# Pod handling robot for the furnace loader

## Who needs it and why
- Our 300 mm vertical furnaces load wafers from closed pods of 25. A lift and a traverse already exist. We need the robot that reaches out, takes a pod and carries it across.
- Chip plants run these furnaces day and night. A loader fault strands a furnace full of wafers.

## What it must do
- Carry one full pod of 10 kg, whose centre of gravity is 165 mm above its supports.
- Move it in a straight line at a constant heading, at least 340 mm to each side of the retracted position.
- Go from end to end with a full pod in 2.5 s.
- Set the pod down within 0.5 mm of the same place each time.
- Sag no more than 1.5 mm at any pod pin at full reach; the shelves allow no more.
- Keep the pod seated in an emergency stop.
- Report, when retracted, whether a pod is aboard.

## Fit
- Lift carriage: an upright face with four M8 threads, 182 mm apart vertically and 62 mm across.
- The pod's centre runs 254 mm in front of that face.
- Pod: three Ø12 pins to SEMI E57, two 184 mm apart and 64 mm from the pod's centre, the third 96 mm behind it. Its sensing pads lie 2 mm above the datum plane.
- Retracted: at most 220 mm along the travel. Height: at most 410 mm.
- Mass: at most 17 kg.
- Supply: 100 V AC with 100 W for the drive, and 24 V DC. The furnace's cabinet has room for controls.

## Environment and service
- Cleanroom, with wafers close by: no shed particles, no paint, no open grease.
- Adjustments are made with the unit on the lift.

## Business
- 150 a year.
- A premium product: cleanliness and uptime come before cost.

**Design reasoning**

## What the pod asks of the arm

The pod weighs 98 N. Its seat is narrow along the travel: the two front pins lie 64 mm from its centre, so it tips at 9.81 × 64/165 = 3.8 m/s². That limits every ramp, including the emergency stop.

The arm moves level, so the motor only accelerates the load. The weight goes into bearings and bracket, and the 1.5 mm of sag sizes both.

## Reaching both ways from 220 mm

| Choice | Option | Result |
|---|---|---|
| Straight line | Single rail | 680 mm of travel needs a longer rail, always in the way |
| | Telescopic slide | 220 mm stages that keep a third in overlap add 147 mm each, so it takes three, all sliding under the pod |
| | **Two folding links** | 183 mm folded, closed rotary joints |
| Joint drive | A motor per joint | cables flex at every joint |
| | **One motor, two belts** | no cable crosses a joint |
| Reducer | Planetary, 5 arcmin of play | lets the pod shift by up to 390 mm × 0.00145 = 0.57 mm, near the folded position |
| | **Strain wave, 120:1** | practically no play |
| Bracket | Aluminium plates | a third of steel's stiffness at the same sizes |
| | **Welded stainless plates** | stiff, and needs no paint |

With equal links the wrist travels 2L sin θ. At ±75°, 340 mm needs L = 176 mm. I take 195 mm, which gives 377 mm. Folded, the elbow points at the carriage and clears the sensor bracket by 6.5 mm, so there is little room for more.

The shoulder axis lies 300 mm from the carriage face. The pod's centre sits 46 mm nearer, on the required 254 mm line.

## Two belts that draw a straight line

A 48-tooth pulley is fixed to the frame at the shoulder. Its belt turns a 24-tooth pulley on link 2, so the elbow turns back twice as far as the shoulder turns. A 36-tooth pulley fixed to link 1 and a 72-tooth one at the wrist turn the plate back by half of that. The angles cancel and the heading stays.

Belt 1 works hard. The 48-tooth pulley has a pitch radius of 38.2 mm, so 33 N m at the shoulder pulls 33/0.0382 = 864 N. At 540 N of pretension the spans then carry 540 ± 432 N, or 972 and 108 N: neither goes slack. This needs a 25 mm wide, high-power 5 mm belt with a working pull of 1,200 N, a figure its maker must confirm. Belt 2 only holds the heading and is 12 mm wide with a 3 mm pitch.

Two eccentric idlers tighten each belt. The axes stand upright, so every pulley has a flange under its belt. One tooth of the wrist pulley is 5°, so slots in the carrier plate trim the heading by ±3°, more than half a tooth.

## Motor, reducer and what they may do

- **Speed:** 90°/s is 15 rpm at the shoulder and 1,800 rpm at the motor, which is rated for 3,000. With 0.5 s ramps the full 150° takes 150/90 + 0.5 = 2.2 s.
- **Acceleration:** at most 0.39 × √(3.14² + 2.47²) = 1.6 m/s² at the pod. A 0.35 s emergency ramp gives 2.0 m/s².
- **Torque:** pod and arm act like about 12.5 kg at the wrist, so 12.5 × 1.6 × 0.39 = 7.8 N m at most, and 9.8 N m in an emergency stop. The axis is rated at 11 N m.
- **Inertia:** 1.9 kg m² at the shoulder is 1.3 × 10⁻⁴ at the motor, about 26 times the rotor of a 100 W motor. Thirty is allowed, so half the rotor would not do.

At its own peak the motor would give 0.95 × 120 × 0.7 = 80 N m and overload the belt. The servo drive therefore limits it. In braking the reducer's losses add, so the limit there is 0.08 N m, or 0.08 × 120/0.7 = 14 N m at the shoulder. In driving with a pod it is 0.2 N m, or 17 N m at the shoulder, and without one 0.39 N m, or 33 N m. The 33 N m briefly exceed the reducer's 24 N m rating, and its maker must confirm the peak.

The reducer's output runs in its own crossed roller bearing, and the arm in another pair. A rigid shaft between them would set the two against each other. The drive shaft therefore has a Ø12 waist and a 0.6 mm disc in its flange. At 33 N m the waist sees 16T/πd³ = 97 MPa.

A dog on the fixed pulley meets urethane pads 3° past the range.

## Holding 10 kg out at the side

At full reach the pod's centre is 420 mm from the shoulder axis: 98 N × 0.42 m = 41 N m, and about 50 N m with the arm.

The shoulder turns on a preloaded back-to-back pair, 40 × 62 × 12 mm. Its contact lines meet the axis about 39 mm apart, so the tilt puts 50/0.039 = 1.3 kN on each row. Smaller preloaded pairs carry elbow and wrist.

The same moment twists the bracket's beam, 36 mm wide and 76 mm deep. Parts of its front and back are open, and there the 9.53 mm side plates work alone. At 6.35 mm each plate's own twist stiffness would fall to (6.35/9.53)³ = 30%.

## Sensing a pod without a wire

A sensor on the carrier would need a cable through three joints. Instead, the pod pushes a sprung plunger down 6 mm. With the arm folded, its end then blocks a light beam on a fixed bracket. An empty plunger stays 3 mm above the beam.

The encoder is incremental, so a flag on the coupling gives the home position. It shades its sensor from home to past one stop, so the controller knows which way to turn.

## Pieces and how they are made

At 150 a year, tooling for castings or mouldings would be spread over few parts. Everything is cut, bent, turned or milled, apart from one coiled spring.

| Pieces | Material | Process |
|---|---|---|
| Foot plate, end pad | stainless 304 | milled, welded in; seats finished after welding |
| Side and closing plates | stainless 304 | laser cut, TIG welded |
| Drive housing, links, covers, carrier plate | aluminium 6061-T6 | milled, anodised |
| Shoulder, elbow and wrist pulleys | aluminium 6061-T6 | turned, teeth milled, hard anodised |
| Shoulder sleeve and hub, elbow shaft and hub, wrist post | stainless 303 | turned, bearing seats ground |
| Elbow hub pulley, spacers, idlers, pod pins | stainless 303 | turned |
| Output shaft, coupling, drive shaft | 42CrMo4 | turned, milled, nickel plated |
| Sensor bracket, plug panel, idler lid | stainless 304 | laser cut, some bent |
| Plunger | acetal | turned |

Milling from solid lets both joint bores of a link be finished in one set-up, which keeps the axes parallel.

Motor, strain wave set, bearings, belts, sensors, plugs and screws are bought. Joint bearings are shielded and carry cleanroom grease. The joints close with gaps of 0.5 to 1 mm, so no seal rubs there. The idlers' bearings have rubbing seals, but run inside the closed links.

## Leads

Motor, encoder and home sensor leads end in a panel on the beam. The three plugs differ in size, so none fits another's place. The pod sensor's cable ends in its own plug by the foot. The servo drive, the stop circuit and their buffered supply sit in the cabinet.

## Building and adjusting it

The bracket is welded, machined and fitted with the housing. The arm is built from the shoulder outwards and screwed on whole. Reducer and motor follow from below, then sensors, carrier and plugs.

Belt 1 is tightened through a lid in link 1's cover with the arm reached out. Belt 2 needs the carrier plate and link 2's cover off. Replacing belt 1 means taking link 2 off.

## Against the brief

| Target | Verdict |
|---|---|
| Carriage threads, 254 mm line, pod pins | met: holes 182 × 62 mm apart, 300 − 46 = 254 mm, pins at 184, 64 and 96 mm |
| 340 mm each way | met, 377 mm |
| End to end in 2.5 s | met by calculation, 2.2 s |
| Repeat within 0.5 mm | to be tested |
| Sag 1.5 mm | to be tested; estimated just under 1.5 mm at the front pin |
| Pod stays seated in an emergency stop | to be tested; 2.0 against 3.8 m/s² |
| Pod reported when folded | met, the plunger reaches 0.9 mm past the beam |
| 220 mm folded, 410 mm high | met, 183 and 370 mm |
| 17 kg | met by estimate, 14.5 kg; to be weighed |
| 100 W, 100 V AC, 24 V DC | met: a ramp asks at most 7.8 × 1.57/0.7 = 17.5 W of the 100 W, 100 V motor; the sensors take 24 V |
| Running day and night | not shown; the life of belts, reducer and bearings must be worked out, and the buyer must name the moves a day |
| Cleanroom | no paint, open grease or bare oiled iron, once the makers of motor and reducer confirm the nickel plating, and the coupling's bright keys, the output shaft's circlip and the blackened clamp and encoder cover screws get a dry rust protection; particles to be tested |
| Adjusted on the lift | met, with more dismantling for belt 2 |
| Cost at 150 a year | not costed |

The sag has almost no reserve, and no sum here shows it. The give of beam, bearings and links must be added up before release; if it passes 1.5 mm, more of the beam's front and back must be closed. The pod's safety depends on ramps set in the servo drive. The controller therefore reads them back at every start and keeps the arm still if they differ. There is no brake, so without power the arm would coast. A power failure therefore starts the 0.35 s emergency ramp itself, and a buffered supply in the cabinet feeds the servo drive and stop circuit for 1 s, until the arm stands. If the buffer or the servo drive fails, the arm still coasts, perhaps into its stop, which may tip the pod. This stays open: the jolt at the pads must be worked out against 3.8 m/s², and if it is higher, the arm needs softer pads or a gentle brake. Both the power failure stop and the coasting need a test with a full pod.

The motor's usual case is painted, so it is ordered with a nickel-plated one, probably at extra cost; its maker must confirm it. Between the reducer's case and the motor adapter, 4 mm of the reducer's iron ring lies bare and would need oil against rust. The ring is therefore ordered nickel plated outside; its maker must confirm the fit.

The arm is released only when the ramps are read back, the power failure stop works, the sag and the jolt at the pads are worked out and within their limits, and both makers have confirmed the plating. The first two keep the pod on its pins, the plating keeps the wafers clean.

design.py (build123d, millimetres) builds the pieces and their assembly, and ends with product, the parts list, where each made piece names the folder of its shop programs. Part 1 of 4:

FILE: design.py
"""Pod transfer arm of a 300 mm vertical furnace: one servo motor, two belt-linked links and a carrier plate.

It lies on its foot: x runs along the joint axes (up in service), the plate travels along y.
Pieces of the drive and the arm have z along their joint axis and x pointing from shoulder to elbow.
"""

import math
from types import SimpleNamespace

from build123d import *


# ---------------------------------------------------------------- common sizes
LEAD, SMALL_LEAD = 0.5, 0.3  # lead-in on bores, spigots and shaft ends
FIT = 0.03  # a spigot is this much under its bore
TIGHT, SLIP = 0.02, 0.02  # interference of pressed pins and rings; play of dowels and keyed shaft ends
PILOT_L, REGISTER_L = 3, 3.5  # a spigot's length, and the depth of its bore
GAP = 0.5  # labyrinth gap where a joint passes a cover
NIP = 0.3  # a bearing pair stands this far out of its seat, so that its retainer clamps it at any width
PITCH = {2: 0.4, 2.5: 0.45, 3: 0.5, 4: 0.7, 5: 0.8, 6: 1}
CLEAR = {2: 2.4, 2.5: 2.9, 3: 3.4, 4: 4.5, 5: 5.5, 6: 6.6, 8: 9}
COUNTERBORE = {3: (6.5, 3.4), 4: (8, 4.4)}  # diameter, depth
COUNTERSINK = 2.24  # ISO 10642 head, in screw diameters
DOWEL, DOWEL_DEPTH, SHORT_DOWEL_DEPTH, REAM_STOCK = 4, 8, 5.5, 0.2
THREAD_DEPTH = {"pad": 10, "reducer": 11, "motor": 7.5, "side plate": 5, "pulley": 11, "stop plate": 8, "hub": 11, "cover 1": 9.5, "cover 2": 8, "elbow": 8.5,
                "shaft end": 9.5, "retainer": 7, "web": 6, "carrier": 9.5, "pin": 7.5, "clip": 6, "cup": 4.2, "bell": 5}  # of blind holes
PLATE_T, SHEET_T = 4.76, 1.52  # stainless stock
CIRCLIP_T, CIRCLIP_SLOT = 1.2, 1.3
# by shaft (DIN 471) or bore (DIN 472): the groove's diameter, the lugs' height, the ring's width, plier hole, gap
CIRCLIPS = {20: (19, 4, 2.6, 2, 3.6), 24: (25.2, 4.4, 2.6, 2, 5.2), 32: (33.7, 5.4, 3.2, 2.5, 6.6)}


def ring(pcd, count, start=0):
    """Places on a bolt circle."""
    turns = [math.radians(start + 360 * k / count) for k in range(count)]
    return [(pcd / 2 * math.cos(a), pcd / 2 * math.sin(a)) for a in turns]


def both(*places):
    """Each place and its mirror image across x."""
    return [(x, side * y) for x, y in places for side in (1, -1)]


# ---------------------------------------------------------------- axes and the stack along them
AXIS_Z = 300  # foot face to shoulder axis
LINK = 195  # shoulder to elbow, and elbow to wrist
SWING = 75  # shoulder, each way from folded
RATIO = 120
HOUSING_X, HOUSING_L = -85, 62
SLEEVE_X = HOUSING_X + HOUSING_L
LINK1_X, LINK1_H, COVER1_T = 18, 38, 8.5
COVER1_X = LINK1_X + LINK1_H
LINK_GAP = 2.5
LINK2_X, LINK2_H, COVER2_T = COVER1_X + COVER1_T + LINK_GAP, 28.5, 7.5
COVER2_X = LINK2_X + LINK2_H
CARRIER_X, CARRIER_T = 141, 8

# ---------------------------------------------------------------- welded bracket
BEAM_Y, BEAM_W = -12, 36
FOOT_X = HOUSING_X + HOUSING_L / 2
FOOT_L, FOOT_W, FOOT_T, FOOT_EDGE_T, FOOT_LAND = 223, 80, 12, 10, 44
FOOT_HOLES = both((91, 31), (-91, 31))  # M8 to the lift carriage
BEAM_X, BEAM_DEEP, BEAM_H = -1, 76, 243.5  # front edge, depth and height of the side plates
SIDE_T = 9.53  # where the beam is open, the side plates alone keep it from twisting under the reached-out arm
HEEL_L, HEEL_H, KNEE, TOE = 163, 40, 9, 11
STRAP_W = 32  # the closing plates leave a corner for the fillet weld
FRONT_L, BACK_L, KNEE_L, HEEL_PLATE_L = 168.5, 91.5, 25, 67
BACK_DROP = 4
PAD_Z = FOOT_T + BEAM_H
PAD_L, PAD_W, PAD_T, PAD_RELIEF = 82.5, 88, 6.5, 1
PAD_SEAT_L = HOUSING_L - 2
LIP_W, LIP_H, LIP_ROOM = 4, 3.5, 3.8  # the housing is pushed against this lip
PAD_BOLTS = both((HOUSING_L / 2 - 19, 25), (HOUSING_L / 2 + 19, 25))
PAD_THREAD_SPARE = 2  # in pitches: the housing's holes for these screws end short of the reducer's
PAD_DOWEL = (HOUSING_L / 2, -34)

# ---------------------------------------------------------------- drive housing
HOUSING_W, HOUSING_TOP = 64, 34.5
HOUSING_BOTTOM = AXIS_Z - PAD_Z - PAD_T
LEDGE_TOP = -13  # the base spreads over the pad on the near side
BLOCK_L, BLOCK_CHAMFER, FLANGE_T = 22.5, 24, 6.5
WINDOW_L = HOUSING_L - BLOCK_L - FLANGE_T
WALL_TOP, SILL, SILL_R = 16, -4.5, 5
BAR_Y, BAR_T, BAR_BOTTOM = -24, 3, 7  # the bar that carries the home sensor
WELL_FAR, WELL_FLOOR, WELL_R = 27, -22, 6  # the coupling's well
ACCESS_D = 10.5  # driver's way to the lower sleeve screws
HOME_X, HOME_Z, HOME_PITCH = 38.5, 11.3, 7
HOME_W, HOME_EAR, HOME_SLOT = 13.4, 2, 5
HOME_REACH, HOME_THROAT = 7.5, 6.5  # of the fork and its slot
HOME_BEAM = (BAR_Y + HOME_REACH - 2, 2.5)  # across and above the axis

# ---------------------------------------------------------------- motor and reducer
MOTOR_W, MOTOR_L, MOTOR_FLANGE_T, ENCODER_L = 38, 96, 3.5, 25
MOTOR_PILOT, MOTOR_PILOT_L, MOTOR_SHAFT, MOTOR_SHAFT_L = 30, 3, 8, 25  # 38 mm servo face
MOTOR_KEY, MOTOR_KEY_TOP = 3, 5.2
MOTOR_BOLTS = ring(45, 4, 45)
MOTOR_LEADS = (-62, -84)  # power and encoder outlets on the far side
ENCODER_SCREWS = both((9, 16), (-9, 16))
ADAPTER_D, ADAPTER_T, ADAPTER_LIP, ADAPTER_FLAT = 63, 11.5, 2.5, 27.5
ADAPTER_RELIEF_D, ADAPTER_RELIEF = 44, 0.7
O_RING_BORE, O_RING_CORD, O_GROOVE_W, O_GROOVE_DEPTH = 46, 1, 1.4, 0.75  # one on each face of the circular spline, inside its bolts
HATCH_L, HATCH_T, HATCH_PITCH = 29, SHEET_T, 15.6  # side plate over the way to the set screw
GASKET_T, GASKET_SQUEEZED = 0.5, 0.4  # under the side plate
SPLINE_D, SPLINE_W, SPLINE_PILOT, SPLINE_PILOT_L = 60, 6.5, 48, 2.5  # strain wave set, size 17
CUP_D, CUP_L, CUP_BOSS, CUP_BOSS_T, CUP_BORE = 43.2, 21.4, 27.2, 3.6, 11
WAVE_HUB, WAVE_HUB_L = 18.8, 4.6
SET_SCREW_AT = 2.5  # behind the circular spline
SPLINE_HOLES, CUP_PCD, REDUCER_HOLE = ring(54, 12), 19, 3.5
CUP_BOLTS, CUP_DOWELS = ring(CUP_PCD, 6), ring(CUP_PCD, 3, 30)  # in shear the dowels bear the peak torque at 92 MPa
CUP_DOWEL_DEPTH, CUP_THREAD_SPARE = 3.7, 1.6  # both kinds of hole end short of the bearing's shoulder; the second is in pitches
SPLINE_BOLTS = [p for p in SPLINE_HOLES if abs(p[0]) > 1]  # the adapter's flat takes one hole, so the one opposite stays empty too
SEAL_D, SEAL_W, SEAL_Z = 15, 3, MOTOR_PILOT_L + 0.2  # keeps the grease out of the motor, which hangs below
THRUST_CAP_D, THRUST_CAP_BORE, THRUST_CAP_T, SHAFT_THREAD = 15, 11, 3, 6  # the wave generator's shoulder on the motor shaft
CASE_T, CASE_BORE = 5.5, 45
CASE_NOSE_D, CASE_LIP_T = 41, 1.5
CLAMP_RING_T = 3
SPLINE_X = HOUSING_X - CASE_T
MOTOR_X = SPLINE_X - SPLINE_W - ADAPTER_T
OUTPUT_X = SPLINE_X + CUP_L
# A crossed roller bearing holds the cup both ways and against tilt. A ring nut clamps its outer ring on the case's lip; its inner ring lies between a shoulder and a circlip.
OUTPUT_BEARING, ROLLER_PCD, ROLLER_D = (20, 36, 8), 27.7, 3
OUTPUT_SHOULDER, CASE_LIP_D = 23.5, 30.5  # each touches one ring only
OUTPUT_COLLAR, OUTPUT_HUB_L, CIRCLIP_EDGE = 27, 6.1, 1.5
OUTPUT_SEAT = OUTPUT_BEARING[0] + 0.01  # k5, which takes up the bearing's play
OUTPUT_BEARING_X = OUTPUT_X + OUTPUT_HUB_L
JOURNAL_END = OUTPUT_HUB_L + OUTPUT_BEARING[2] + CIRCLIP_T + CIRCLIP_EDGE
RING_NUT, RING_NUT_BORE = (38, 0.75, 4, 5.5), 28.5  # thread, pitch, the thread's length, width
SPANNER_HOLES, SPANNER_D, SPANNER_DEPTH = ring(33, 2), 2.5, 2.5  # for a pin spanner
RING_NUT_X = OUTPUT_BEARING_X - RING_NUT[3]
CASE_RELIEF = (38.3, RING_NUT_X - HOUSING_X + 3.3, 1.5)  # thread relief: diameter, start, width

# ---------------------------------------------------------------- coupling, flag and drive shaft
COUPLING_D, COUPLING_L, COUPLING_BORE = 32, 25, 15
COUPLING_X = OUTPUT_X + JOURNAL_END  # it lies against the output shaft's shoulder
COUPLING_RINGS, RING_W, RING_DEPTH = (13, 16), 0.8, 0.3  # turned grooves
PRY_HOLE, PRY_HOLE_Z, PRY_HOLE_TURN = 3, 20, 42  # a pin in this hole slides the coupling onto that shoulder before it is clamped
COUPLING_FLAT, FLAT_L, SLIT = 13, 20, 1.2
# One M5 over each shaft, in a counterbore of its own. At 10 kN it grips with 50 N m, and the body stays under 620 MPa; the keys only clock the arm and the flag.
CLAMP_OFF, CLAMP_SEAT, CLAMP_WELL, CLAMP_PITCH = 11.5, 5.5, 9, 12
CLAMP_Z = [(COUPLING_L + side * CLAMP_PITCH) / 2 for side in (-1, 1)]
KEY = (5, 5, 10, 3, 2.3)  # DIN 6885 A: width, height, length, depth in shaft, depth in hub
SHAFT_END = (COUPLING_L - 1) / 2  # each shaft enters the coupling this far
KEY_FROM_END = SHAFT_END / 2
FLAG_T, FLAG_R, FLAG_SPAN, FLAG_W, FLAG_FOOT = 0.91, 20.5, 90, 8, 14  # it shades the beam from home to past the stop
FLAG_Z = HOUSING_X + HOME_X - COUPLING_X - FLAG_T / 2
FLAG_SCREWS = (5.7, 11.2)
COUPLING_TURN = round(math.degrees(math.atan2(HOME_BEAM[0], -HOME_BEAM[1])) - 90 + FLAG_SPAN / 2)  # puts the flag's edge in the beam when the arm is folded
DRIVE_D, DRIVE_FLANGE_D, DRIVE_FLANGE_T, DRIVE_SINK = COUPLING_BORE - SLIP, 44, 8, 2  # the flange is its own pilot in the cover
# The drive shaft gives in two places, a thin disc in its flange and a waist, so that 0.1 of offset between arm and reducer tilts the output bearing with under 14 N m.
DIAPHRAGM_D, DIAPHRAGM_T, DIAPHRAGM_BLEND = 30, 0.6, 0.8
WAIST_D, WAIST_L, WAIST_TAPER, WAIST_BLEND = 12, 50, 5, 8  # 97 MPa at the peak torque
DRIVE_X = COVER1_X + DRIVE_SINK
DRIVE_END = COUPLING_X + COUPLING_L - SHAFT_END - DRIVE_X
WAIST_Z = DRIVE_END + SHAFT_END + 2
DRIVE_PCD = 37
DRIVE_BOLTS, DRIVE_DOWEL = ring(DRIVE_PCD, 6), ring(DRIVE_PCD, 1, 30)[0]

# ---------------------------------------------------------------- shoulder
SLEEVE_D, SLEEVE_T = 74, 7.5
SLEEVE_PILOT, SLEEVE_BORE, SLEEVE_STEP, SLEEVE_NOSE, SLEEVE_NOSE_L = 40, 17, 46, 22, 6
SLEEVE_BOLTS = both((23, 23), (-23, 23))
SLEEVE_DOWEL = (-27, 0)
SHOULDER_BEARING, SHOULDER_LAND = (40, 62, 12), 3  # 7908 pair, back to back
SHOULDER_NUT = (40, 1.5, 58, 50, 9)  # KM8: thread, pitch, outside, face, width
HUB_X, HUB_D, HUB_FLANGE_T = SLEEVE_X + SLEEVE_T + 1, 75, 6.5
HUB_PILOT, HUB_PILOT_L, HUB_LAND_D, HUB_SKIRT = 74, 4, 56, 2
HUB_MOUTH = 69  # room for the lock nut's socket
HUB_BOLTS = ring(87, 4)
SHOULDER_BEARING_X = [HUB_X + HUB_SKIRT + k * (SHOULDER_BEARING[2] + SHOULDER_LAND) for k in (0, 1)]
SHOULDER_NUT_X = SHOULDER_BEARING_X[1] + SHOULDER_BEARING[2]
SLEEVE_END = SHOULDER_NUT_X + SHOULDER_NUT[4] + 0.5
SLEEVE_RELIEF = (37.6, SHOULDER_NUT_X - SLEEVE_X - 0.5, 3)  # thread relief: diameter, start, width
PULLEY_PCD = 30
PULLEY_BOLTS, PULLEY_DOWEL = ring(PULLEY_PCD, 6), ring(PULLEY_PCD, 1, 30)[0]
PULLEY_RECESS_D, PULLEY_RECESS, PULLEY_SPIGOT, PULLEY_SPIGOT_L = 46, 10.4, 50, 2.5
# the fixed pulley's upper flange carries a dog, which runs in an arc in the cover between two urethane pads: 1 kN and 12 MPa at the peak torque
STOP_T, STOP_PCD = 3, 60
STOP_BOLTS, STOP_DOWEL = ring(STOP_PCD, 6, 30), ring(STOP_PCD, 1)[0]
ARC_RADII, ARC_DEPTH, ARC_CORNER = (24, 40.5), 6.5, 3.5
DOG_SPAN, BUFFER_SPAN, BUFFER_H, OVERTRAVEL = 20, 22, 6.8, 3
BUFFER_TURN = 180 - DOG_SPAN / 2 - SWING - OVERTRAVEL  # where a pad's face lies

# ---------------------------------------------------------------- belts and idlers
# tooth: width at the root, height. groove: radius, depth, tip radius. roller: diameter, width. With the idlers at mid throw each belt has its pretension.
IDLER_X = LINK - 45
# High-power 5M for HTD pulleys, which works at up to 1200 N, tightened to 540 N. The rated torque pulls 288 N and the peak 864 N: the spans then have 972 and 108 N.
# Its rollers are as large as the small pulley, and staggered to fit the link. They set its path between 584.4 and 587.9.
BELT1 = SimpleNamespace(pitch=5, teeth=117, width=25, back=1.17, land=0.57, tooth=(2.8, 2.06), groove=(1.6, 2.15, 0.45), big=48, small=24, pulley_w=27,
                        idlers=[(103, 22.5), (136, -21.2)], throw=1.5, roller=(38, 28), room=42, bearing=(15, 32, 13), collar=20, screw=6, thread=15)
# HTD 3M, 105 N: the heading asks 30. Its idlers set the path between 559.4 and 564.5: turned out, they leave 1.6 of slack for fitting.
BELT2 = SimpleNamespace(pitch=3, teeth=187, width=12, back=0.8, land=0.38, tooth=(1.7, 1.17), groove=(0.9, 1.25, 0.3), big=72, small=36, pulley_w=13,
                        idlers=both((IDLER_X, 19.5)), throw=2.5, roller=(28, 15), room=35, bearing=(12, 24, 6), collar=15, screw=4, thread=12.5)
GROOVE_FLARE = 10
# The axes stand upright in service, so each pulley has a flange under its belt. Beyond the teeth a flange falls away, and leads the belt's edge in.
BELT_FLANGE_T, FLANGE_FLARE = 1.2, 10
BIG_FLANGE, HUB_PULLEY_FLANGE, SMALL_FLANGE, WRIST_FLANGE = 80, 42, 38, 71.5
BELT1_X = SLEEVE_END + BELT_FLANGE_T + BELT1.pulley_w / 2
BELT1_TOP = BELT1_X + BELT1.pulley_w / 2
# A socket holds a stud by its hexagon while its screw is tightened from under the link. Turned together, a pair sets the tension; turned apart, it trims the next joint's angle.
IDLER_HEX, IDLER_PROUD, IDLER_COLLAR_T = 12, 3.5, 2
IDLER_LIP, IDLER_TIGHT = 1, 0.015  # a roller hangs on its bearing by this lip, and a circlip lies under the bearing; the seat is N6, and the bearing C3


def pitch_r(belt, teeth):
    return teeth * belt.pitch / (2 * math.pi)


def tip_d(belt, teeth):
    return round(2 * (pitch_r(belt, teeth) - belt.land), 2)


# ---------------------------------------------------------------- elbow
CAP_D, CAP_T, SHIM_T = 83, 7, 1.9  # the shim sets the gap between the links
CAP_PCD, STEM_PCD = 66, 33
CAP_BOLTS, CAP_DOWEL = ring(CAP_PCD, 6), ring(CAP_PCD, 1, 90)[0]
STEM_BOLTS, STEM_DOWEL = ring(STEM_PCD, 6), ring(STEM_PCD, 1, 90)[0]
STEM_X = LINK1_X - SHIM_T
STEM_PILOT, STEM_FLANGE_D, STEM_FLANGE_T, STEM_D, STEM_NOSE = 16, 44, 7.4, 23, 16
ELBOW_BEARING, SPACER_T = (20, 37, 9), 2  # 7904 pair, back to back
ELBOW_NUT = (20, 1, 32, 26, 6)  # KM4
FLOOR1, FLOOR2 = 6, 7.5
ELBOW_NUT_X = LINK2_X + FLOOR2 + NIP
ELBOW_BEARING_X = [ELBOW_NUT_X - 2 * ELBOW_BEARING[2] - SPACER_T, ELBOW_NUT_X - ELBOW_BEARING[2]]
STEM_END = ELBOW_NUT_X + ELBOW_NUT[4] + 0.3
STEM_RELIEF = (18.4, ELBOW_NUT_X - STEM_X - 0.5, 2)
BELT2_X = STEM_END + BELT_FLANGE_T + BELT2.pulley_w / 2
BELT2_TOP = BELT2_X + BELT2.pulley_w / 2
ELBOW_KEY, STEM_KEY_AT = (5, 5, 10, 3, 2.3), BELT2_X - STEM_X - 0.5
ELBOW_HUB_X = BELT1_X - BELT1.pulley_w / 2
ELBOW_HUB_D, ELBOW_HUB_PILOT = 58, 41
NECK_D, NECK_BORE, NECK_TIGHT, NECK_KEY = 28.6, STEM_D + 0.6, 0.03, (2, 2, 16, 1.2, 1)  # the hub's pulley is pressed on this neck, and the key clocks its teeth
NECK_START, FLANGE_SLEEVE_L = 6, 5.5  # the neck leaves the pulley's lower end to the sleeve of its flange, which is pressed in
NECK_KEY_AT = (NECK_START + BELT1.pulley_w) / 2
ELBOW_SHOULDER, PULLEY_CAP_T = 33, 4
RETAINER_D, RETAINER_T = 58, 4
ELBOW_PCD, RETAINER_PCD = 51, 49
ELBOW_BOLTS, RETAINER_BOLTS, ELBOW_DOWEL = ring(ELBOW_PCD, 6), ring(RETAINER_PCD, 3, 30), ring(ELBOW_PCD, 1, 90)[0]

# ---------------------------------------------------------------- links
LINK1_ENDS, LINK1_WALL = (95, 89), 9.5  # widths at shoulder and elbow
LINK2_W, LINK2_WALL = 85, 6
LINK2_ROOM = LINK2_W - 2 * LINK2_WALL
COVER_POCKET = 5
PULLEY_ROOM, FLANGE_RELIEF = BIG_FLANGE + 2 * GAP, 0.7  # round and under the fixed pulley's flange
LID_W, LID_T, LID_PLAY, LID_SINK, SOCKET_WAY = 25, 3.04, 0.5, 0.1, 22  # belt 1 is set through the cover, with the arm reached out
RIB_W, RIB_R = 22, 7  # carries the idlers of link 2


def on_wall(x, inset):
    """A place in the side wall of link 1."""
    return x, (LINK1_ENDS[0] + (LINK1_ENDS[1] - LINK1_ENDS[0]) * x / LINK) / 2 - inset


COVER1_INSET = 5.2
COVER1_BOLTS = [*both(*[on_wall(x, COVER1_INSET) for x in (25, 65, 170)]), on_wall(132, COVER1_INSET), both(on_wall(105, COVER1_INSET))[1],
                (LINK + LINK1_ENDS[1] / 2 - COVER1_INSET, 0)]  # clear of the idlers
COVER1_RIM_BOLTS = [ring(LINK1_ENDS[0] - 8, 1, turn)[0] for turn in (130, 180, 230)]  # in the thin wall round the fixed pulley
COVER1_DOWELS = [on_wall(45, COVER1_INSET), both(on_wall(85, COVER1_INSET))[1]]
COVER2_BOLTS = both(*[(k * LINK / 2, LINK2_W / 2 - LINK2_WALL / 2) for k in range(3)])
NOTCH_W, NOTCH_DEPTH = 7.5, 4

# ---------------------------------------------------------------- wrist
WRIST_BEARING = (25, 42, 9)  # 7905 pair, back to back
WRIST_LIP_D, WRIST_LIP_T, BOSS_D, WRIST_RETAINER_T = 38, 5, 57, 2.5
WRIST_BEARING_X = [LINK2_X + WRIST_LIP_T + k * (WRIST_BEARING[2] + SPACER_T) for k in (0, 1)]
WRIST_TOP = WRIST_BEARING_X[1] + WRIST_BEARING[2]
BOSS_H = WRIST_TOP - NIP - LINK2_X
BOSS_BOLTS = ring(49, 6)
WEB_T, WEB_D, BELL_BORE = 3.5, 62, BOSS_D + 2 * GAP  # the wrist pulley is a bell over the bearing boss
BELL_BOLTS, WRIST_FLANGE_T = ring(61.8, 6, 180 / BELT2.big), 2  # the flange's screws go into the bell's rim, each under a tooth
POST_X = WRIST_TOP + WRIST_RETAINER_T + GAP + WEB_T
POST_D, POST_STEP, POST_PILOT = 45, 30, 20
WEB_PCD, POST_PCD = 38, 33
WEB_BOLTS, WEB_DOWEL, SMALL_DOWEL, SMALL_DOWEL_DEPTH = ring(WEB_PCD, 6), ring(WEB_PCD, 1, 90)[0], 3, 5
POST_BOLTS, POST_DOWEL = ring(POST_PCD, 4, 45), ring(POST_PCD, 1)[0]
HEADING_TRIM, HEAD_SLOT = 3, (10, 3)  # slots let the plate turn this far each way on the post, over half a tooth of belt 2; width and depth for the heads
END_PLATE_T = 4.6

# ---------------------------------------------------------------- carrier plate, from the wrist axis
POD_X, POD_Y = 46, -41  # the pod's centre
POD_PINS = [(POD_X - 92, POD_Y - 64), (POD_X + 92, POD_Y - 64), (POD_X, POD_Y + 96)]  # SEMI E57, inner set
CARRIER_W, CARRIER_FRONT, CARRIER_BACK, CARRIER_SHOULDER = 200, -116, 67, 42
FORK_W, FORK_DEPTH, FORK_R, CORNER = 80, 29, 10, 5
TAIL_SIDE, TAIL_CORNER, TAIL_START, FLANK = 32, 10, -17, -63
PIN_D, PIN_H, PIN_R, PIN_SHOULDER_OFF, PIN_BLEND = 12, 14.5, 15, 6, 2  # SEMI E57 pin: the tip stands 13 over the datum plane
PIN_DATUM = PIN_H - 13
PIN_PILOT, PIN_PILOT_L, TOMMY_D, TOMMY_Z, TOMMY_DEPTH = 8, 2.5, 2, 3.5, 2.5
PIN_SEAT = PIN_PILOT_L + 0.2
PLUNGER_AT = (POD_X + 92, -84)
PLUNGER_D, PLUNGER_OUT = 8, 4.5
POD_PAD = PIN_DATUM + 2  # a pod's sensing pads lie 2 over the datum plane (SEMI E47.1)
PLUNGER_PUSH, PLUNGER_STROKE = 6, 7  # a seated pod pushes it through the beam, 1 short of its stop
PLUNGER_TOP, PLUNGER_COLLAR, PLUNGER_COLLAR_T, PLUNGER_PLAY = POD_PAD + PLUNGER_PUSH, 10.6, 1.5, 0.2
PLUNGER_STEP = 9  # this step inside the spring lands on the guide's floor
GUIDE_W, GUIDE_L, GUIDE_H, GUIDE_FLOOR = 15, 17, 8, 1.2
SPRING_ROOM, SPRING_D, SPRING_WIRE, SPRING_FREE, SPRING_COILS = 11, 10.5, 0.5, 14, 3.5  # 1.3 N under a seated pod
COLLAR_SEAT = CARRIER_T - 1.5
SPRING_L = COLLAR_SEAT - PLUNGER_COLLAR_T + GUIDE_H - GUIDE_FLOOR
GUIDE_BOLTS = [(5, 6), (-5, -6)]

# ---------------------------------------------------------------- sensor bracket
BASE_X, BASE_L, BASE_T = 15.5, 41.5, PLATE_T
ARM_W, ARM_TOP, ARM_H, ARM_END = 40, 54, 24, 133.5
EARTH_AT, EARTH_TAB = (6, 37), (12, 48)  # the tab's width and reach
BASE_BOLTS = both((5.5, 11))
STAND_X, STAND_FOOT, STAND_T = 26, 31, 3.04
STAND_Z = FOOT_T + BASE_T
STAND_BOLTS, STAND_SLIDE = both((22, 11)), 1.5  # slots set the beam to the plunger, this far each way
ARM_X = STAND_X + STAND_T
WEB_X, UPRIGHT_TOP, UPRIGHT_DEEP, UPRIGHT_DROP = 114, 75.5, 20.5, 5.5
JIB_REACH, JIB_BOTTOM, RELIEF = 76, 40, 2
EAR_H, EAR_BOLT = 3, (11.5, -1.7)  # the screw, from the web and the arm's top
SHELF_X = WEB_X + SHEET_T
SHELF_BOTTOM, SHELF_H, SHELF_NEAR, SHELF_FAR, SHELF_NECK = 44, 103, -68, -10, -24
SHELF_BOLTS = [(-58, 54), (-33, 54)]  # places across the bracket and above the arm's top
BEAM_AT = (PLUNGER_AT[1] - BEAM_Y, AXIS_Z - PLUNGER_AT[0] - ARM_TOP)
TAB_Z = (BEAM_AT[1] + 25.5, BEAM_AT[1] - 15.5)
LENS_D, LENS_UP, LENS_AT = 2, 5.8, 5.5
TAB_X, TAB_NEAR, TAB_L, TAB_W = SHELF_X + SHEET_T, BEAM_AT[0] - LENS_AT, 51.5, 14  # the lenses lie on the plunger's axis
TAB_BOLTS = both((TAB_L - 6, 3.5))
SPARE_HOLES = [(TAB_NEAR + TAB_BOLTS[0][0], BEAM_AT[1] + up) for up in (0, 7)]
EYE_T, EYE_L, EYE_W = 7.6, 14, 12
EYE_WINDOW = (3.5, 5, 0.3)  # for the lamp, in the near end: width, height, depth
EYE_LEAD, LEAD_CLIP, LEAD_CLIP_AT = 1.7, (10, 12, 2.8), -18  # the clip keeps the emitter's lead flat where the plunger passes
EYE_NEAR_BOLT, EYE_FAR_BOLT, EYE_BOLT_OFF = 3, 8, 3.5  # the far one lies on the lens's side
EYE_HOLES = both((EYE_NEAR_BOLT, EYE_BOLT_OFF), (EYE_FAR_BOLT, EYE_BOLT_OFF))  # one tab suits both heads
AMP_T, AMP_W, AMP_L, AMP_Z = 10, 31.5, 67, -3
AMP_BOLTS = [(0, AMP_Z + 10), (0, AMP_Z + AMP_L - 10)]

# ---------------------------------------------------------------- plugs, on the far side of the beam
PANEL_T, PANEL_X, PANEL_Z, PANEL_L, PANEL_H, PANEL_OUT = 1.9, -72, 198, 66, 28, 28  # a plug that is lifted out has 33 over it for its lead
PANEL_BOLTS = [(19.5, 20), (PANEL_L - 6, 20)]  # above the plugs, beside their leads
LUG = [(0, 11), (-12, 13), (-23.5, 18.5), (-21.5, 23.5), (-17.5, 25.5), (0, 25.5)]  # the furnace's harness is tied to this lug
LUG_HOLE = (-17, 20)
PLUG_OUT, PLUG_L, PLUG_PLAY, BARB = 17.5, 24, 0.2, 0.6
PLUGS = {"home": (10, 7), "motor": (29, 10), "encoder": (50, 14)}  # place along the panel, size of the housing: no harness plug fits another one
TIE_W, TAG = 2.5, (19, 9, 1)
HOME_CABLE, SENSOR_CABLE = 4, 5.2

# ---------------------------------------------------------------- P-clip for the motor's leads, on the far side of the housing
P_CLIP_NYLON_D = 10  # diameter of the cable or bundle that it holds
P_CLIP_NYLON_W = 10  # width of the band
P_CLIP_NYLON_T = 1.2  # thickness of the band
P_CLIP_NYLON_BEND = 1  # inner radius of the upper leg's bend
P_CLIP_NYLON_HOLE = 4.4  # screw hole
P_CLIP_NYLON_HX = 13.0  # from the cable's axis to the screw
P_CLIP_NYLON_END = 18.0  # from the cable's axis to the legs' end
CLIP_BOLT, CLIP_LEGS = (17.5, -P_CLIP_NYLON_HX), 2 * P_CLIP_NYLON_T + 0.2


# ================================================================ feature helpers
DOWN = (Align.CENTER, Align.CENTER, Align.MAX)
UP = (Align.CENTER, Align.CENTER, Align.MIN)


def top(z, places=((0, 0),)):
    """Places on a face that looks along +z."""
    return Locations(*[Location((x, y, z)) for x, y in places])


def under(z, places=((0, 0),)):
    """Places on a face that looks along -z."""
    return Locations(*[Location((x, y, z), (180, 0, 0)) for x, y in places])


def hole(d, depth, lead=0):
    Cylinder(d / 2, depth, align=DOWN, mode=Mode.SUBTRACT)
    if lead:
        Cone(d / 2, d / 2 + lead, lead, align=DOWN, mode=Mode.SUBTRACT)


def tapped(m, depth, spare=3):
    """A blind thread, drilled some pitches deeper."""
    hole(m, depth)
    hole(m - PITCH[m], depth + spare * PITCH[m])


def dowel_seat(depth, d=DOWEL, blind=False):
    """A reamed hole that a pin is pressed into; a blind one is drilled 1 deeper."""
    hole(d - TIGHT, depth, SMALL_LEAD)
    if blind:
        hole(d - REAM_STOCK, depth + 1)


def dowel_hole(depth, d=DOWEL, blind=False):
    """A reamed hole that slips over a pin."""
    hole(d + SLIP, depth, SMALL_LEAD)
    if blind:
        hole(d - REAM_STOCK, depth + 1)


def counterbored(m, depth):
    hole(CLEAR[m], depth)
    hole(*COUNTERBORE[m])


def countersunk(m, depth):
    hole(CLEAR[m], depth, (COUNTERSINK * m - CLEAR[m]) / 2)


def block(x0, x1, y0, y1, z0, z1, mode=Mode.ADD):
    with Locations((x0, y0, z0)):
        Box(x1 - x0, y1 - y0, z1 - z0, align=Align.MIN, mode=mode)


def outline(points, plane=Plane.XY):
    """A face through corners (x, y) or (x, y, radius)."""
    with BuildSketch() as shape:
        with BuildLine():
            Polyline(*[p[:2] for p in points], close=True)
        make_face()
        for x, y, r in [p for p in points if len(p) == 3]:
            fillet(shape.vertices().sort_by_distance((x, y, 0))[0], r)
    face = shape.face()
    return plane * (face if face.normal_at().Z > 0 else -face)


def turned(start, outside, inside=(), lead=LEAD):
    """The half section of a turned piece. outside and inside: (diameter, z where it ends) from start on. Outside corners get a lead-in."""
    def stairs(steps):
        ends = [start, *[z for _, z in steps]]
        return [(d / 2, z) for (d, _), a, b in zip(steps, ends, ends[1:]) for z in (a, b)]

    corners = stairs(outside) + stairs(inside or [(0, outside[-1][1])])[::-1]
    points = []
    for a, b, c in zip(corners[-1:] + corners, corners, corners[1:] + corners[:1]):
        back, on = Vector(a) - Vector(b), Vector(c) - Vector(b)
        size = min(lead, round(0.3 * min(back.length, on.length), 1))
        if b[0] > 0 and on.cross(back).Z > 0 and size > 0.1:
            points += [tuple(Vector(b) + way.normalized() * size)[:2] for way in (back, on)]
        else:
            points.append(b)
    return outline(points, Plane.XZ)


def relief(d, start, width):
    return outline([(d / 2, start), (d, start), (d, start + width), (d / 2, start + width)], Plane.XZ)


def flare(belt, teeth, d, z, way):
    """The half section that a flange loses between the tips of its pulley's teeth and its rim. Its face lies at z and looks along way."""
    inner, outer = tip_d(belt, teeth) / 2, d / 2 + 1
    return outline([(inner, z), (outer, z), (outer, z - way * (outer - inner) * math.tan(math.radians(FLANGE_FLARE)))], Plane.XZ)


def washer(bore, d, t, lead=0.2):
    with BuildPart() as part:
        revolve(turned(0, [(d, t)], [(bore, t)], lead), Axis.Z)
    return part.part


def link_shape(big, small):
    """Two round ends, a link's length apart, and their tangents."""
    a = math.asin((big - small) / 2 / LINK)
    p, q = (big / 2 * math.sin(a), big / 2 * math.cos(a)), (LINK + small / 2 * math.sin(a), small / 2 * math.cos(a))
    with BuildSketch() as shape:
        with BuildLine():
            ThreePointArc(p, (-big / 2, 0), (p[0], -p[1]))
            Line((p[0], -p[1]), (q[0], -q[1]))
            ThreePointArc((q[0], -q[1]), (LINK + small / 2, 0), q)
            Line(q, p)
        make_face()
    return shape.face()


def sector(radii, start, end, corner=0):
    """A piece of a ring between two angles. Its corners at the start are rounded, or all four if it is over half a ring."""
    with BuildSketch() as shape:
        with BuildLine():
            inner, outer = [CenterArc((0, 0), r, start, end - start) for r in radii]
            for at in (0, 1):
                Line(inner @ at, outer @ at)
        make_face()
        if corner:
            ends = [arc @ at for arc in (inner, outer) for at in ((0, 1) if abs(end - start) > 180 else (0,))]
            fillet([shape.vertices().sort_by_distance(p)[0] for p in ends], corner)
    face = shape.face()
    return face if face.normal_at().Z > 0 else -face


def round_grooves(belt, teeth):
    """A pulley's HTD grooves, with their tip radii. A small pulley has a tooth on x, over its keyway; a big one has a groove there."""
    (r, depth, tip), rim = belt.groove, tip_d(belt, teeth) / 2
    along, across, centre = Vector(1, 0).rotate(Axis.Z, GROOVE_FLARE), Vector(0, 1).rotate(Axis.Z, GROOVE_FLARE), Vector(rim - depth + r, 0)
    base = centre + across * (r + tip)
    crest = base + along * (math.sqrt((rim + 0.02 - tip) ** 2 - base.dot(across) ** 2) - base.dot(along))  # the middle of the tip radius
    mouth = crest + crest.normalized() * tip
    with BuildSketch() as groove:
        with BuildLine():
            flank = Line(centre + across * r, crest - across * tip)
            TangentArc(flank @ 1, mouth, tangent=along)
            Line(mouth, (rim + tip, mouth.Y))
            mirror(about=Plane.XZ)
            Line((rim + tip, mouth.Y), (rim + tip, -mouth.Y))
            ThreePointArc(flank @ 0, (rim - depth, 0), ((flank @ 0).X, -(flank @ 0).Y))
        make_face()
    with BuildSketch() as shape:
        with PolarLocations(0, teeth, 180 / teeth * (teeth == belt.small)):
            add(groove.sketch)
    return shape.sketch


def keyway(key, d, z):
    """The outline of a key seat on the +x side of a shaft, in the plane of its floor."""
    with BuildSketch(Plane((d / 2 - key[3], 0, z), x_dir=(0, 0, 1), z_dir=(1, 0, 0))) as seat:
        SlotOverall(key[2], key[0])
    return seat.sketch


def angle(a, b, t, plane):
    """The section of a sheet angle: legs a and b from the outside corner, bent at a radius of one thickness."""
    return outline([(0, 0, 2 * t), (a, 0), (a, t), (t, t, t), (t, b), (0, b)], plane)


def channel(w, h, t, plane):
    """The section of a sheet channel, its back on the plane's x axis."""
    return outline([(-w / 2, 0, 2 * t), (w / 2, 0, 2 * t), (w / 2, h), (w / 2 - t, h), (w / 2 - t, t, t), (t - w / 2, t, t), (t - w / 2, h), (-w / 2, h)], plane)


# ================================================================ bracket
FOOT_THREADS = [(BASE_X - FOOT_X + x, y) for x, y in BASE_BOLTS]


def make_foot_plate():
    with BuildPart() as foot:
        Box(FOOT_L, FOOT_W, FOOT_EDGE_T, align=UP)
        Box(FOOT_L, FOOT_LAND, FOOT_T, align=UP)
        with top(FOOT_EDGE_T, FOOT_HOLES):
            hole(CLEAR[8], FOOT_EDGE_T, LEAD)
        with top(FOOT_T, FOOT_THREADS):
            hole(4, FOOT_T)
    return foot.part


def make_side_plate():
    with BuildPart() as side:
        extrude(outline([(0, 0), (0, BEAM_H), (-BEAM_DEEP, BEAM_H), (-BEAM_DEEP, HEEL_H + KNEE), (-BEAM_DEEP - KNEE, HEEL_H),
                         (TOE - HEEL_L, HEEL_H), (-HEEL_L, HEEL_H - TOE), (-HEEL_L, 0)]), SIDE_T)
    return side.part


FAR_SIDE_HOLES = [(PANEL_X - BEAM_X + x, PANEL_Z - FOOT_T + z) for x, z in PANEL_BOLTS]


def make_far_side_plate():
    with BuildPart() as side:
        add(make_side_plate())
        with top(SIDE_T, FAR_SIDE_HOLES):
            hole(4, SIDE_T)
    return side.part


def closing_plate(length):
    with BuildPart() as plate:
        Box(length, STRAP_W, PLATE_T, align=(Align.MIN, Align.CENTER, Align.MIN))
    return plate.part


def make_front_plate():
    return closing_plate(FRONT_L)


def make_back_plate():
    return closing_plate(BACK_L)


def make_knee_plate():
    return closing_plate(KNEE_L)


def make_heel_plate():
    return closing_plate(HEEL_PLATE_L)


def make_end_pad():
    with BuildPart() as pad:
        block(0, PAD_L, -PAD_W / 2, PAD_W / 2, 0, PAD_T - PAD_RELIEF)
        block(0, PAD_SEAT_L, -PAD_W / 2, PAD_W / 2, 0, PAD_T)
        block(0, LIP_W, -PAD_W / 2, PAD_W / 2, 0, PAD_T + LIP_H)
        with top(PAD_T, PAD_BOLTS):
            hole(CLEAR[5], PAD_T)
        with top(PAD_T, [PAD_DOWEL]):
            dowel_seat(PAD_T)
    return pad.part


# ================================================================ drive
def on_face(x, way, places):
    """Places of the arm's bolt patterns on an end face of the housing."""
    return Locations(*[Location((x, v, -u), (0, 90 * way, 0)) for u, v in places])


HOME_BOLTS = [(HOME_X + side * HOME_PITCH / 2, HOME_Z) for side in (-1, 1)]


def side_window(height):
    """An opening from the sill up, in the plane of the sensor bar."""
    with BuildSketch(Plane.XZ.offset(-BAR_Y)) as window:
        with Locations((BLOCK_L + WINDOW_L / 2, (SILL + height) / 2)):
            RectangleRounded(WINDOW_L, height - SILL, SILL_R)
    return window.sketch


def coupling_well():
    with BuildSketch(Plane.XY.offset(WELL_FLOOR)) as well:
        with Locations((BLOCK_L + WINDOW_L / 2, (WELL_FAR + BAR_Y + BAR_T) / 2)):
            RectangleRounded(WINDOW_L, WELL_FAR - BAR_Y - BAR_T, WELL_R)
    return well.sketch


def make_drive_housing():
    half, near, window_end = HOUSING_W / 2, BEAM_Y - PAD_W / 2, BLOCK_L + WINDOW_L
    with BuildPart() as housing:
        extrude(outline([(near, -HOUSING_BOTTOM), (half, -HOUSING_BOTTOM), (half, HOUSING_TOP), (-half, HOUSING_TOP), (-half, LEDGE_TOP), (near, LEDGE_TOP)], Plane.YZ), HOUSING_L)
        for side in (1, -1):
            corner = [(side * half, HOUSING_TOP), (side * (half - BLOCK_CHAMFER), HOUSING_TOP), (side * half, HOUSING_TOP - BLOCK_CHAMFER)]
            extrude(outline(corner, Plane.YZ), BLOCK_L, mode=Mode.SUBTRACT)
        block(0, LIP_W, near, half, -HOUSING_BOTTOM, LIP_ROOM - HOUSING_BOTTOM, Mode.SUBTRACT)
        # window, sensor bar and the coupling's well
        block(BLOCK_L, window_end, -half, half, WALL_TOP, HOUSING_TOP, Mode.SUBTRACT)
        extrude(side_window(WALL_TOP + SILL_R), half + BAR_Y, mode=Mode.SUBTRACT)
        extrude(side_window(BAR_BOTTOM), -BAR_T - WELL_R, mode=Mode.SUBTRACT)
        extrude(coupling_well(), WALL_TOP - WELL_FLOOR, mode=Mode.SUBTRACT)
        with Locations(*[Location((x, BAR_Y, z), (90, 0, 0)) for x, z in HOME_BOLTS]):
            hole(3, BAR_T)
        # reducer's register
        with on_face(0, -1, [(0, 0)]):
            hole(SPLINE_PILOT, BLOCK_L + WELL_R, LEAD)
        with on_face(0, -1, SPLINE_BOLTS):
            tapped(3, THREAD_DEPTH["reducer"])
        with on_face(0, -1, [p for p in SLEEVE_BOLTS if p[0] > 0]):
            hole(ACCESS_D, window_end)
        # sleeve's register
        with on_face(HOUSING_L, 1, [(0, 0)]):
            hole(SLEEVE_PILOT, FLANGE_T + WELL_R, LEAD)
        with on_face(HOUSING_L, 1, SLEEVE_BOLTS):
            hole(CLEAR[5], FLANGE_T)
        with on_face(HOUSING_L, 1, [SLEEVE_DOWEL]):
            dowel_hole(FLANGE_T)
        with under(-HOUSING_BOTTOM, [(x, y + BEAM_Y) for x, y in PAD_BOLTS]):
            tapped(5, THREAD_DEPTH["pad"], PAD_THREAD_SPARE)
        with under(-HOUSING_BOTTOM, [(PAD_DOWEL[0], PAD_DOWEL[1] + BEAM_Y)]):
            dowel_hole(DOWEL_DEPTH, blind=True)
        with Locations(Location((CLIP_BOLT[0], half, CLIP_BOLT[1]), (-90, 0, 0))):
            tapped(4, THREAD_DEPTH["clip"])
    return housing.part


def octagon(w, corner):
    with BuildSketch() as shape:
        Rectangle(w, w)
        chamfer(shape.vertices(), corner)
        fillet(shape.vertices(), 3)
    return shape.face()


def make_servo_motor():
    with BuildPart() as motor:
        with BuildSketch():
            RectangleRounded(MOTOR_W, MOTOR_W, 2.5)
        extrude(amount=-MOTOR_FLANGE_T)
        Cylinder(MOTOR_PILOT / 2, MOTOR_PILOT_L, align=UP)
        extrude(octagon(MOTOR_W - 1, 10.6), -MOTOR_L)
        # front bracket, stator, rear bracket and encoder cover, with the seams between them
        for z0, z1, corner in ((-MOTOR_FLANGE_T, -11.8, 11), (-12.2, -56.6, 11), (-57, ENCODER_L - MOTOR_L + 0.4, 11), (ENCODER_L - MOTOR_L, -MOTOR_L, 9)):
            extrude(Plane.XY.offset(z0) * octagon(MOTOR_W, corner), z1 - z0)
        for z0, z1, corner in ((-12.2, -17.6, 10.8), (ENCODER_L - MOTOR_L, ENCODER_L - MOTOR_L - 3.5, 9.6)):  # the stator's raised band and the cover's rim
            extrude(Plane.XY.offset(z0) * octagon(MOTOR_W + 0.6, corner), z1 - z0)
        with PolarLocations(MOTOR_W / 2, 4):  # sunk panels
            with Locations((0, 0, -42.6)):
                Box(2.4, 12, 50, mode=Mode.SUBTRACT)
        with Locations(*[Location((0, MOTOR_W / 2 - 1, z), (-90, 0, 0)) for z in MOTOR_LEADS]):
            Cylinder(4.5, 4, align=UP)
        with top(0, MOTOR_BOLTS):
            hole(CLEAR[3], MOTOR_FLANGE_T)
        with under(-MOTOR_L, ENCODER_SCREWS):
            hole(2.5, 8)
        with top(MOTOR_PILOT_L):
            hole(MOTOR_SHAFT + 0.1, 20)
    return motor.part


def make_servo_motor_shaft():
    with BuildPart() as shaft:
        revolve(turned(-16, [(MOTOR_SHAFT, MOTOR_SHAFT_L)]), Axis.Z)
        block(0, MOTOR_KEY_TOP, -MOTOR_KEY / 2, MOTOR_KEY / 2, 7, 21)
        with top(MOTOR_SHAFT_L):
            hole(3, SHAFT_THREAD)
    return shaft.part


HATCH_BOLTS = [(side * HATCH_PITCH / 2, ADAPTER_T / 2) for side in (-1, 1)]
SET_SCREW_HOLE = 2  # for its hexagon key
ADAPTER_ROOM = 24  # round the wave generator's hub
O_GROOVE_RADII = [(O_RING_BORE + O_RING_CORD + side * O_GROOVE_W) / 2 for side in (-1, 1)]


def o_ring_groove():
    with BuildSketch(Plane.XY.offset(ADAPTER_T - O_GROOVE_DEPTH)) as groove:
        Circle(O_GROOVE_RADII[1])
        Circle(O_GROOVE_RADII[0], mode=Mode.SUBTRACT)
    return groove.sketch


def make_motor_adapter():
    length = ADAPTER_T + ADAPTER_LIP
    with BuildPart() as adapter:
        revolve(turned(0, [(ADAPTER_D, length)], [(MOTOR_PILOT, SEAL_Z), (SEAL_D, SEAL_Z + SEAL_W + 0.2), (ADAPTER_ROOM, ADAPTER_T - ADAPTER_RELIEF),
                                                  (ADAPTER_RELIEF_D, ADAPTER_T), (SPLINE_D + SLIP, length)], SMALL_LEAD), Axis.Z)
        extrude(o_ring_groove(), O_GROOVE_DEPTH, mode=Mode.SUBTRACT)
        block(-ADAPTER_D, ADAPTER_D, -ADAPTER_D, -ADAPTER_FLAT, 0, length, Mode.SUBTRACT)
        with under(0, MOTOR_BOLTS):
            tapped(3, THREAD_DEPTH["motor"])
        with under(0, SPLINE_BOLTS):
            counterbored(3, ADAPTER_T)
        with Locations(*[Location((x, -ADAPTER_FLAT, z), (90, 0, 0)) for x, z in HATCH_BOLTS]):
            tapped(3, THREAD_DEPTH["side plate"])
        with Locations(Location((0, -ADAPTER_FLAT, ADAPTER_T - SET_SCREW_AT), (90, 0, 0))):
            hole(SET_SCREW_HOLE, ADAPTER_FLAT)
    return adapter.part


def hatch(t):
    with BuildPart() as plate:
        Box(HATCH_L, ADAPTER_T, t, align=(Align.CENTER, Align.MIN, Align.MIN))
        with top(t, HATCH_BOLTS):
            hole(CLEAR[3], t)
    return plate.part


def make_adapter_side_plate():
    return hatch(HATCH_T)


def make_side_plate_gasket():
    return hatch(GASKET_T)

def make_circular_spline():
    with BuildPart() as spline:
        revolve(turned(-SPLINE_W, [(SPLINE_D, 0), (SPLINE_PILOT, SPLINE_PILOT_L)], [(CUP_D + 0.1, 0), (CUP_D + 1.5, SPLINE_PILOT_L)], 0.3), Axis.Z)
        with top(0, SPLINE_HOLES):
            hole(REDUCER_HOLE, SPLINE_W)
    return spline.part


def make_flexspline():
    r, wall = CUP_D / 2 - 0.1, 0.6
    with BuildPart() as cup:
        revolve(outline([(r, -SPLINE_W), (r, CUP_L - 0.5, 2), (CUP_BOSS / 2, CUP_L - 0.5), (CUP_BOSS / 2, CUP_L), (CUP_BORE / 2, CUP_L), (CUP_BORE / 2, CUP_L - CUP_BOSS_T),
                         (CUP_BOSS / 2, CUP_L - CUP_BOSS_T), (CUP_BOSS / 2, CUP_L - 0.5 - wall), (r - wall, CUP_L - 0.5 - wall, 2 - wall), (r - wall, -SPLINE_W)], Plane.XZ), Axis.Z)
        with top(CUP_L, CUP_BOLTS):
            hole(REDUCER_HOLE, CUP_BOSS_T)
        with top(CUP_L, CUP_DOWELS):
            dowel_hole(CUP_BOSS_T)
    return cup.part


SET_SCREW_Z = -SPLINE_W - SET_SCREW_AT


def make_wave_generator():
    with BuildPart() as cam:
        revolve(turned(-SPLINE_W - WAVE_HUB_L, [(WAVE_HUB, 0.3 - SPLINE_W), (CUP_D - 1.55, 0)], [(MOTOR_SHAFT, 0)], 0.3), Axis.Z)
        with BuildSketch(Plane.XY.offset(0.3 - SPLINE_W)):  # between the races of its thin bearing
            Circle(0.44 * CUP_D)
            Circle(0.38 * CUP_D, mode=Mode.SUBTRACT)
        extrude(amount=1.5, mode=Mode.SUBTRACT)
        block(0, MOTOR_KEY_TOP + 0.2, -MOTOR_KEY / 2, MOTOR_KEY / 2, -20, 0, Mode.SUBTRACT)
        with Locations(Location((WAVE_HUB / 2, 0, SET_SCREW_Z), (0, 90, 0))):
            hole(3, WAVE_HUB / 2)
    return cam.part


THRUST_CAP_L = MOTOR_X + MOTOR_SHAFT_L + THRUST_CAP_T - SPLINE_X


def make_thrust_cap():
    with BuildPart() as cap:
        revolve(turned(0, [(THRUST_CAP_D, THRUST_CAP_L)], [(THRUST_CAP_BORE, THRUST_CAP_L - THRUST_CAP_T), (0, THRUST_CAP_L)], SMALL_LEAD), Axis.Z)
        with top(THRUST_CAP_L):
            countersunk(3, THRUST_CAP_T)
    return cap.part


def make_shaft_seal():
    r, rim = MOTOR_SHAFT / 2, SEAL_D / 2 + 0.05
    with BuildPart() as seal:
        revolve(outline([(r + 0.7, 0), (rim, 0), (rim, SEAL_W), (rim - 1, SEAL_W), (rim - 1, 1), (r + 1.4, 1), (r + 0.9, SEAL_W - 0.4), (r - 0.2, SEAL_W - 0.8)], Plane.XZ), Axis.Z)
    return seal.part


CASE_SEAT = OUTPUT_BEARING_X + OUTPUT_BEARING[2] - HOUSING_X  # the lip's inner face


def make_reducer_case():
    (relief_d, relief_at, relief_w), end = CASE_RELIEF, CASE_SEAT + CASE_LIP_T
    with BuildPart() as case:
        revolve(turned(-CASE_T, [(SPLINE_D, 0), (SPLINE_PILOT - FIT, BLOCK_L), (CASE_NOSE_D, end)],
                       [(SPLINE_PILOT, SPLINE_PILOT_L + O_GROOVE_DEPTH - CASE_T), (CASE_BORE, RING_NUT_X - HOUSING_X), (RING_NUT[0], relief_at), (relief_d, relief_at + relief_w),
                        (OUTPUT_BEARING[1], CASE_SEAT), (CASE_LIP_D, end)], SMALL_LEAD), Axis.Z)
        with top(0, SPLINE_BOLTS):
            hole(CLEAR[3], CASE_T)
    return case.part


def make_ring_nut():
    d, _, thread_l, width = RING_NUT
    with BuildPart() as nut:
        revolve(turned(0, [(d, thread_l), (OUTPUT_BEARING[1] - 0.4, width)], [(RING_NUT_BORE, width - GAP), (CASE_LIP_D, width)]), Axis.Z)
        with under(0, SPANNER_HOLES):
            hole(SPANNER_D, SPANNER_DEPTH)
    return nut.part


OUTPUT_END = JOURNAL_END + SHAFT_END
OUTPUT_GROOVE = (CIRCLIPS[OUTPUT_BEARING[0]][0], JOURNAL_END - CIRCLIP_EDGE - CIRCLIP_SLOT, CIRCLIP_SLOT)


def make_output_shaft():
    with BuildPart() as shaft:
        revolve(turned(-PILOT_L, [(CUP_BORE - FIT, 0), (OUTPUT_COLLAR, OUTPUT_HUB_L - GAP), (OUTPUT_SHOULDER, OUTPUT_HUB_L), (OUTPUT_SEAT, JOURNAL_END),
                                  (COUPLING_BORE - SLIP, OUTPUT_END)]), Axis.Z)
        revolve(relief(*OUTPUT_GROOVE), Axis.Z, mode=Mode.SUBTRACT)
        with under(0, CUP_BOLTS):
            tapped(3, THREAD_DEPTH["cup"], CUP_THREAD_SPARE)
        with under(0, CUP_DOWELS):
            dowel_seat(CUP_DOWEL_DEPTH, blind=True)
        extrude(keyway(KEY, COUPLING_BORE, OUTPUT_END - KEY_FROM_END), KEY[1], mode=Mode.SUBTRACT)
    return shaft.part


def make_clamp_ring():
    with BuildPart() as clamp:
        add(washer(CUP_BORE, CUP_BOSS, CLAMP_RING_T, 0.3))
        with top(CLAMP_RING_T, CUP_BOLTS):
            hole(CLEAR[3], CLAMP_RING_T)
        with top(CLAMP_RING_T, CUP_DOWELS):
            hole(CLEAR[DOWEL], CLAMP_RING_T)
    return clamp.part


PRY_HOLE_AT = Rot(0, 0, PRY_HOLE_TURN) * Location((COUPLING_D / 2, 0, PRY_HOLE_Z), (0, 90, 0))


def make_coupling():
    r = COUPLING_D / 2
    with BuildPart() as coupling:
        revolve(turned(0, [(COUPLING_D, COUPLING_L)], [(COUPLING_BORE, COUPLING_L)]), Axis.Z)
        for z in COUPLING_RINGS:
            revolve(relief(COUPLING_D - 2 * RING_DEPTH, z, RING_W), Axis.Z, mode=Mode.SUBTRACT)
        block(0, COUPLING_BORE / 2 + KEY[4], -KEY[0] / 2, KEY[0] / 2, 0, COUPLING_L, Mode.SUBTRACT)
        block(-SLIT / 2, SLIT / 2, -r, 0, 0, COUPLING_L, Mode.SUBTRACT)
        block(-r, r, COUPLING_FLAT, r, 0, FLAT_L, Mode.SUBTRACT)
        with Locations(*[Location((r, -CLAMP_OFF, z), (0, 90, 0)) for z in CLAMP_Z]):
            hole(CLAMP_WELL, r - CLAMP_SEAT)
            hole(CLEAR[5], r)
            hole(5, COUPLING_D)
        with Locations(*[Location((0, COUPLING_FLAT, FLAG_Z + z), (-90, 0, 0)) for z in FLAG_SCREWS]):
            hole(2.5, COUPLING_FLAT)
        with Locations(PRY_HOLE_AT):
            hole(PRY_HOLE, PRY_HOLE)
    return coupling.part


FLAG_RADII = (COUPLING_D / 2 + GAP, FLAG_R)
FLAG_NECK = sum(FLAG_RADII) / 2 - COUPLING_FLAT


def make_home_flag():
    with BuildPart() as flag:
        extrude(angle(FLAG_NECK, FLAG_FOOT, FLAG_T, Plane.YZ), FLAG_W / 2, both=True)
        extrude(Pos(0, -COUPLING_FLAT) * sector(FLAG_RADII, 90 - FLAG_SPAN / 2, 90 + FLAG_SPAN / 2), FLAG_T)
        with Locations(*[Location((0, FLAG_T, z), (-90, 0, 0)) for z in FLAG_SCREWS]):
            hole(CLEAR[2.5], FLAG_T)
    return flag.part


def waist():
    """The half section that the waist takes from the drive shaft."""
    outer, inner, end = COUPLING_BORE / 2, WAIST_D / 2, WAIST_Z + WAIST_L
    return outline([(outer, WAIST_Z), (inner, WAIST_Z + WAIST_TAPER, WAIST_BLEND), (inner, end - WAIST_TAPER, WAIST_BLEND), (outer, end)], Plane.XZ)


def make_drive_shaft():
    with BuildPart() as shaft:
        revolve(turned(DRIVE_END, [(DRIVE_D, -DRIVE_FLANGE_T), (DRIVE_FLANGE_D - FIT, 0)], [(0, DIAPHRAGM_T - DRIVE_FLANGE_T), (DIAPHRAGM_D, 0)], SMALL_LEAD), Axis.Z)
        roots = [(DRIVE_D / 2, 0, -DRIVE_FLANGE_T), (DIAPHRAGM_D / 2, 0, DIAPHRAGM_T - DRIVE_FLANGE_T)]
        fillet([shaft.edges().filter_by(GeomType.CIRCLE).sort_by_distance(root)[0] for root in roots], DIAPHRAGM_BLEND)
        revolve(waist(), Axis.Z, mode=Mode.SUBTRACT)
        with top(0, DRIVE_BOLTS):
            hole(4, DRIVE_FLANGE_T)
        with top(0, [DRIVE_DOWEL]):
            dowel_seat(DRIVE_FLANGE_T)
        extrude(keyway(KEY, COUPLING_BORE, DRIVE_END + KEY_FROM_END), KEY[1], mode=Mode.SUBTRACT)
    return shaft.part


# ================================================================ shoulder
def make_shoulder_sleeve():
    end = SLEEVE_END - SLEEVE_X
    with BuildPart() as sleeve:
        revolve(turned(-PILOT_L, [(SLEEVE_PILOT - FIT, 0), (SLEEVE_D, SLEEVE_T), (SLEEVE_STEP, SHOULDER_BEARING_X[0] - SLEEVE_X), (SHOULDER_BEARING[0], end), (SLEEVE_NOSE - FIT, end + SLEEVE_NOSE_L)],
                       [(SLEEVE_BORE, end + SLEEVE_NOSE_L)]), Axis.Z)
        revolve(relief(*SLEEVE_RELIEF), Axis.Z, mode=Mode.SUBTRACT)
        for side in (1, -1):
            with Locations((0, side * (HOUSING_W / 2 + 5), 0)):
                Box(SLEEVE_D, 10, SLEEVE_T, align=UP, mode=Mode.SUBTRACT)
        with under(0, SLEEVE_BOLTS):
            hole(5, SLEEVE_T)
        with under(0, [SLEEVE_DOWEL]):
            dowel_seat(SLEEVE_T)
        with top(end, PULLEY_BOLTS):
            tapped(4, THREAD_DEPTH["pulley"])
        with top(end, [PULLEY_DOWEL]):
            dowel_seat(DOWEL_DEPTH, blind=True)
    return sleeve.part
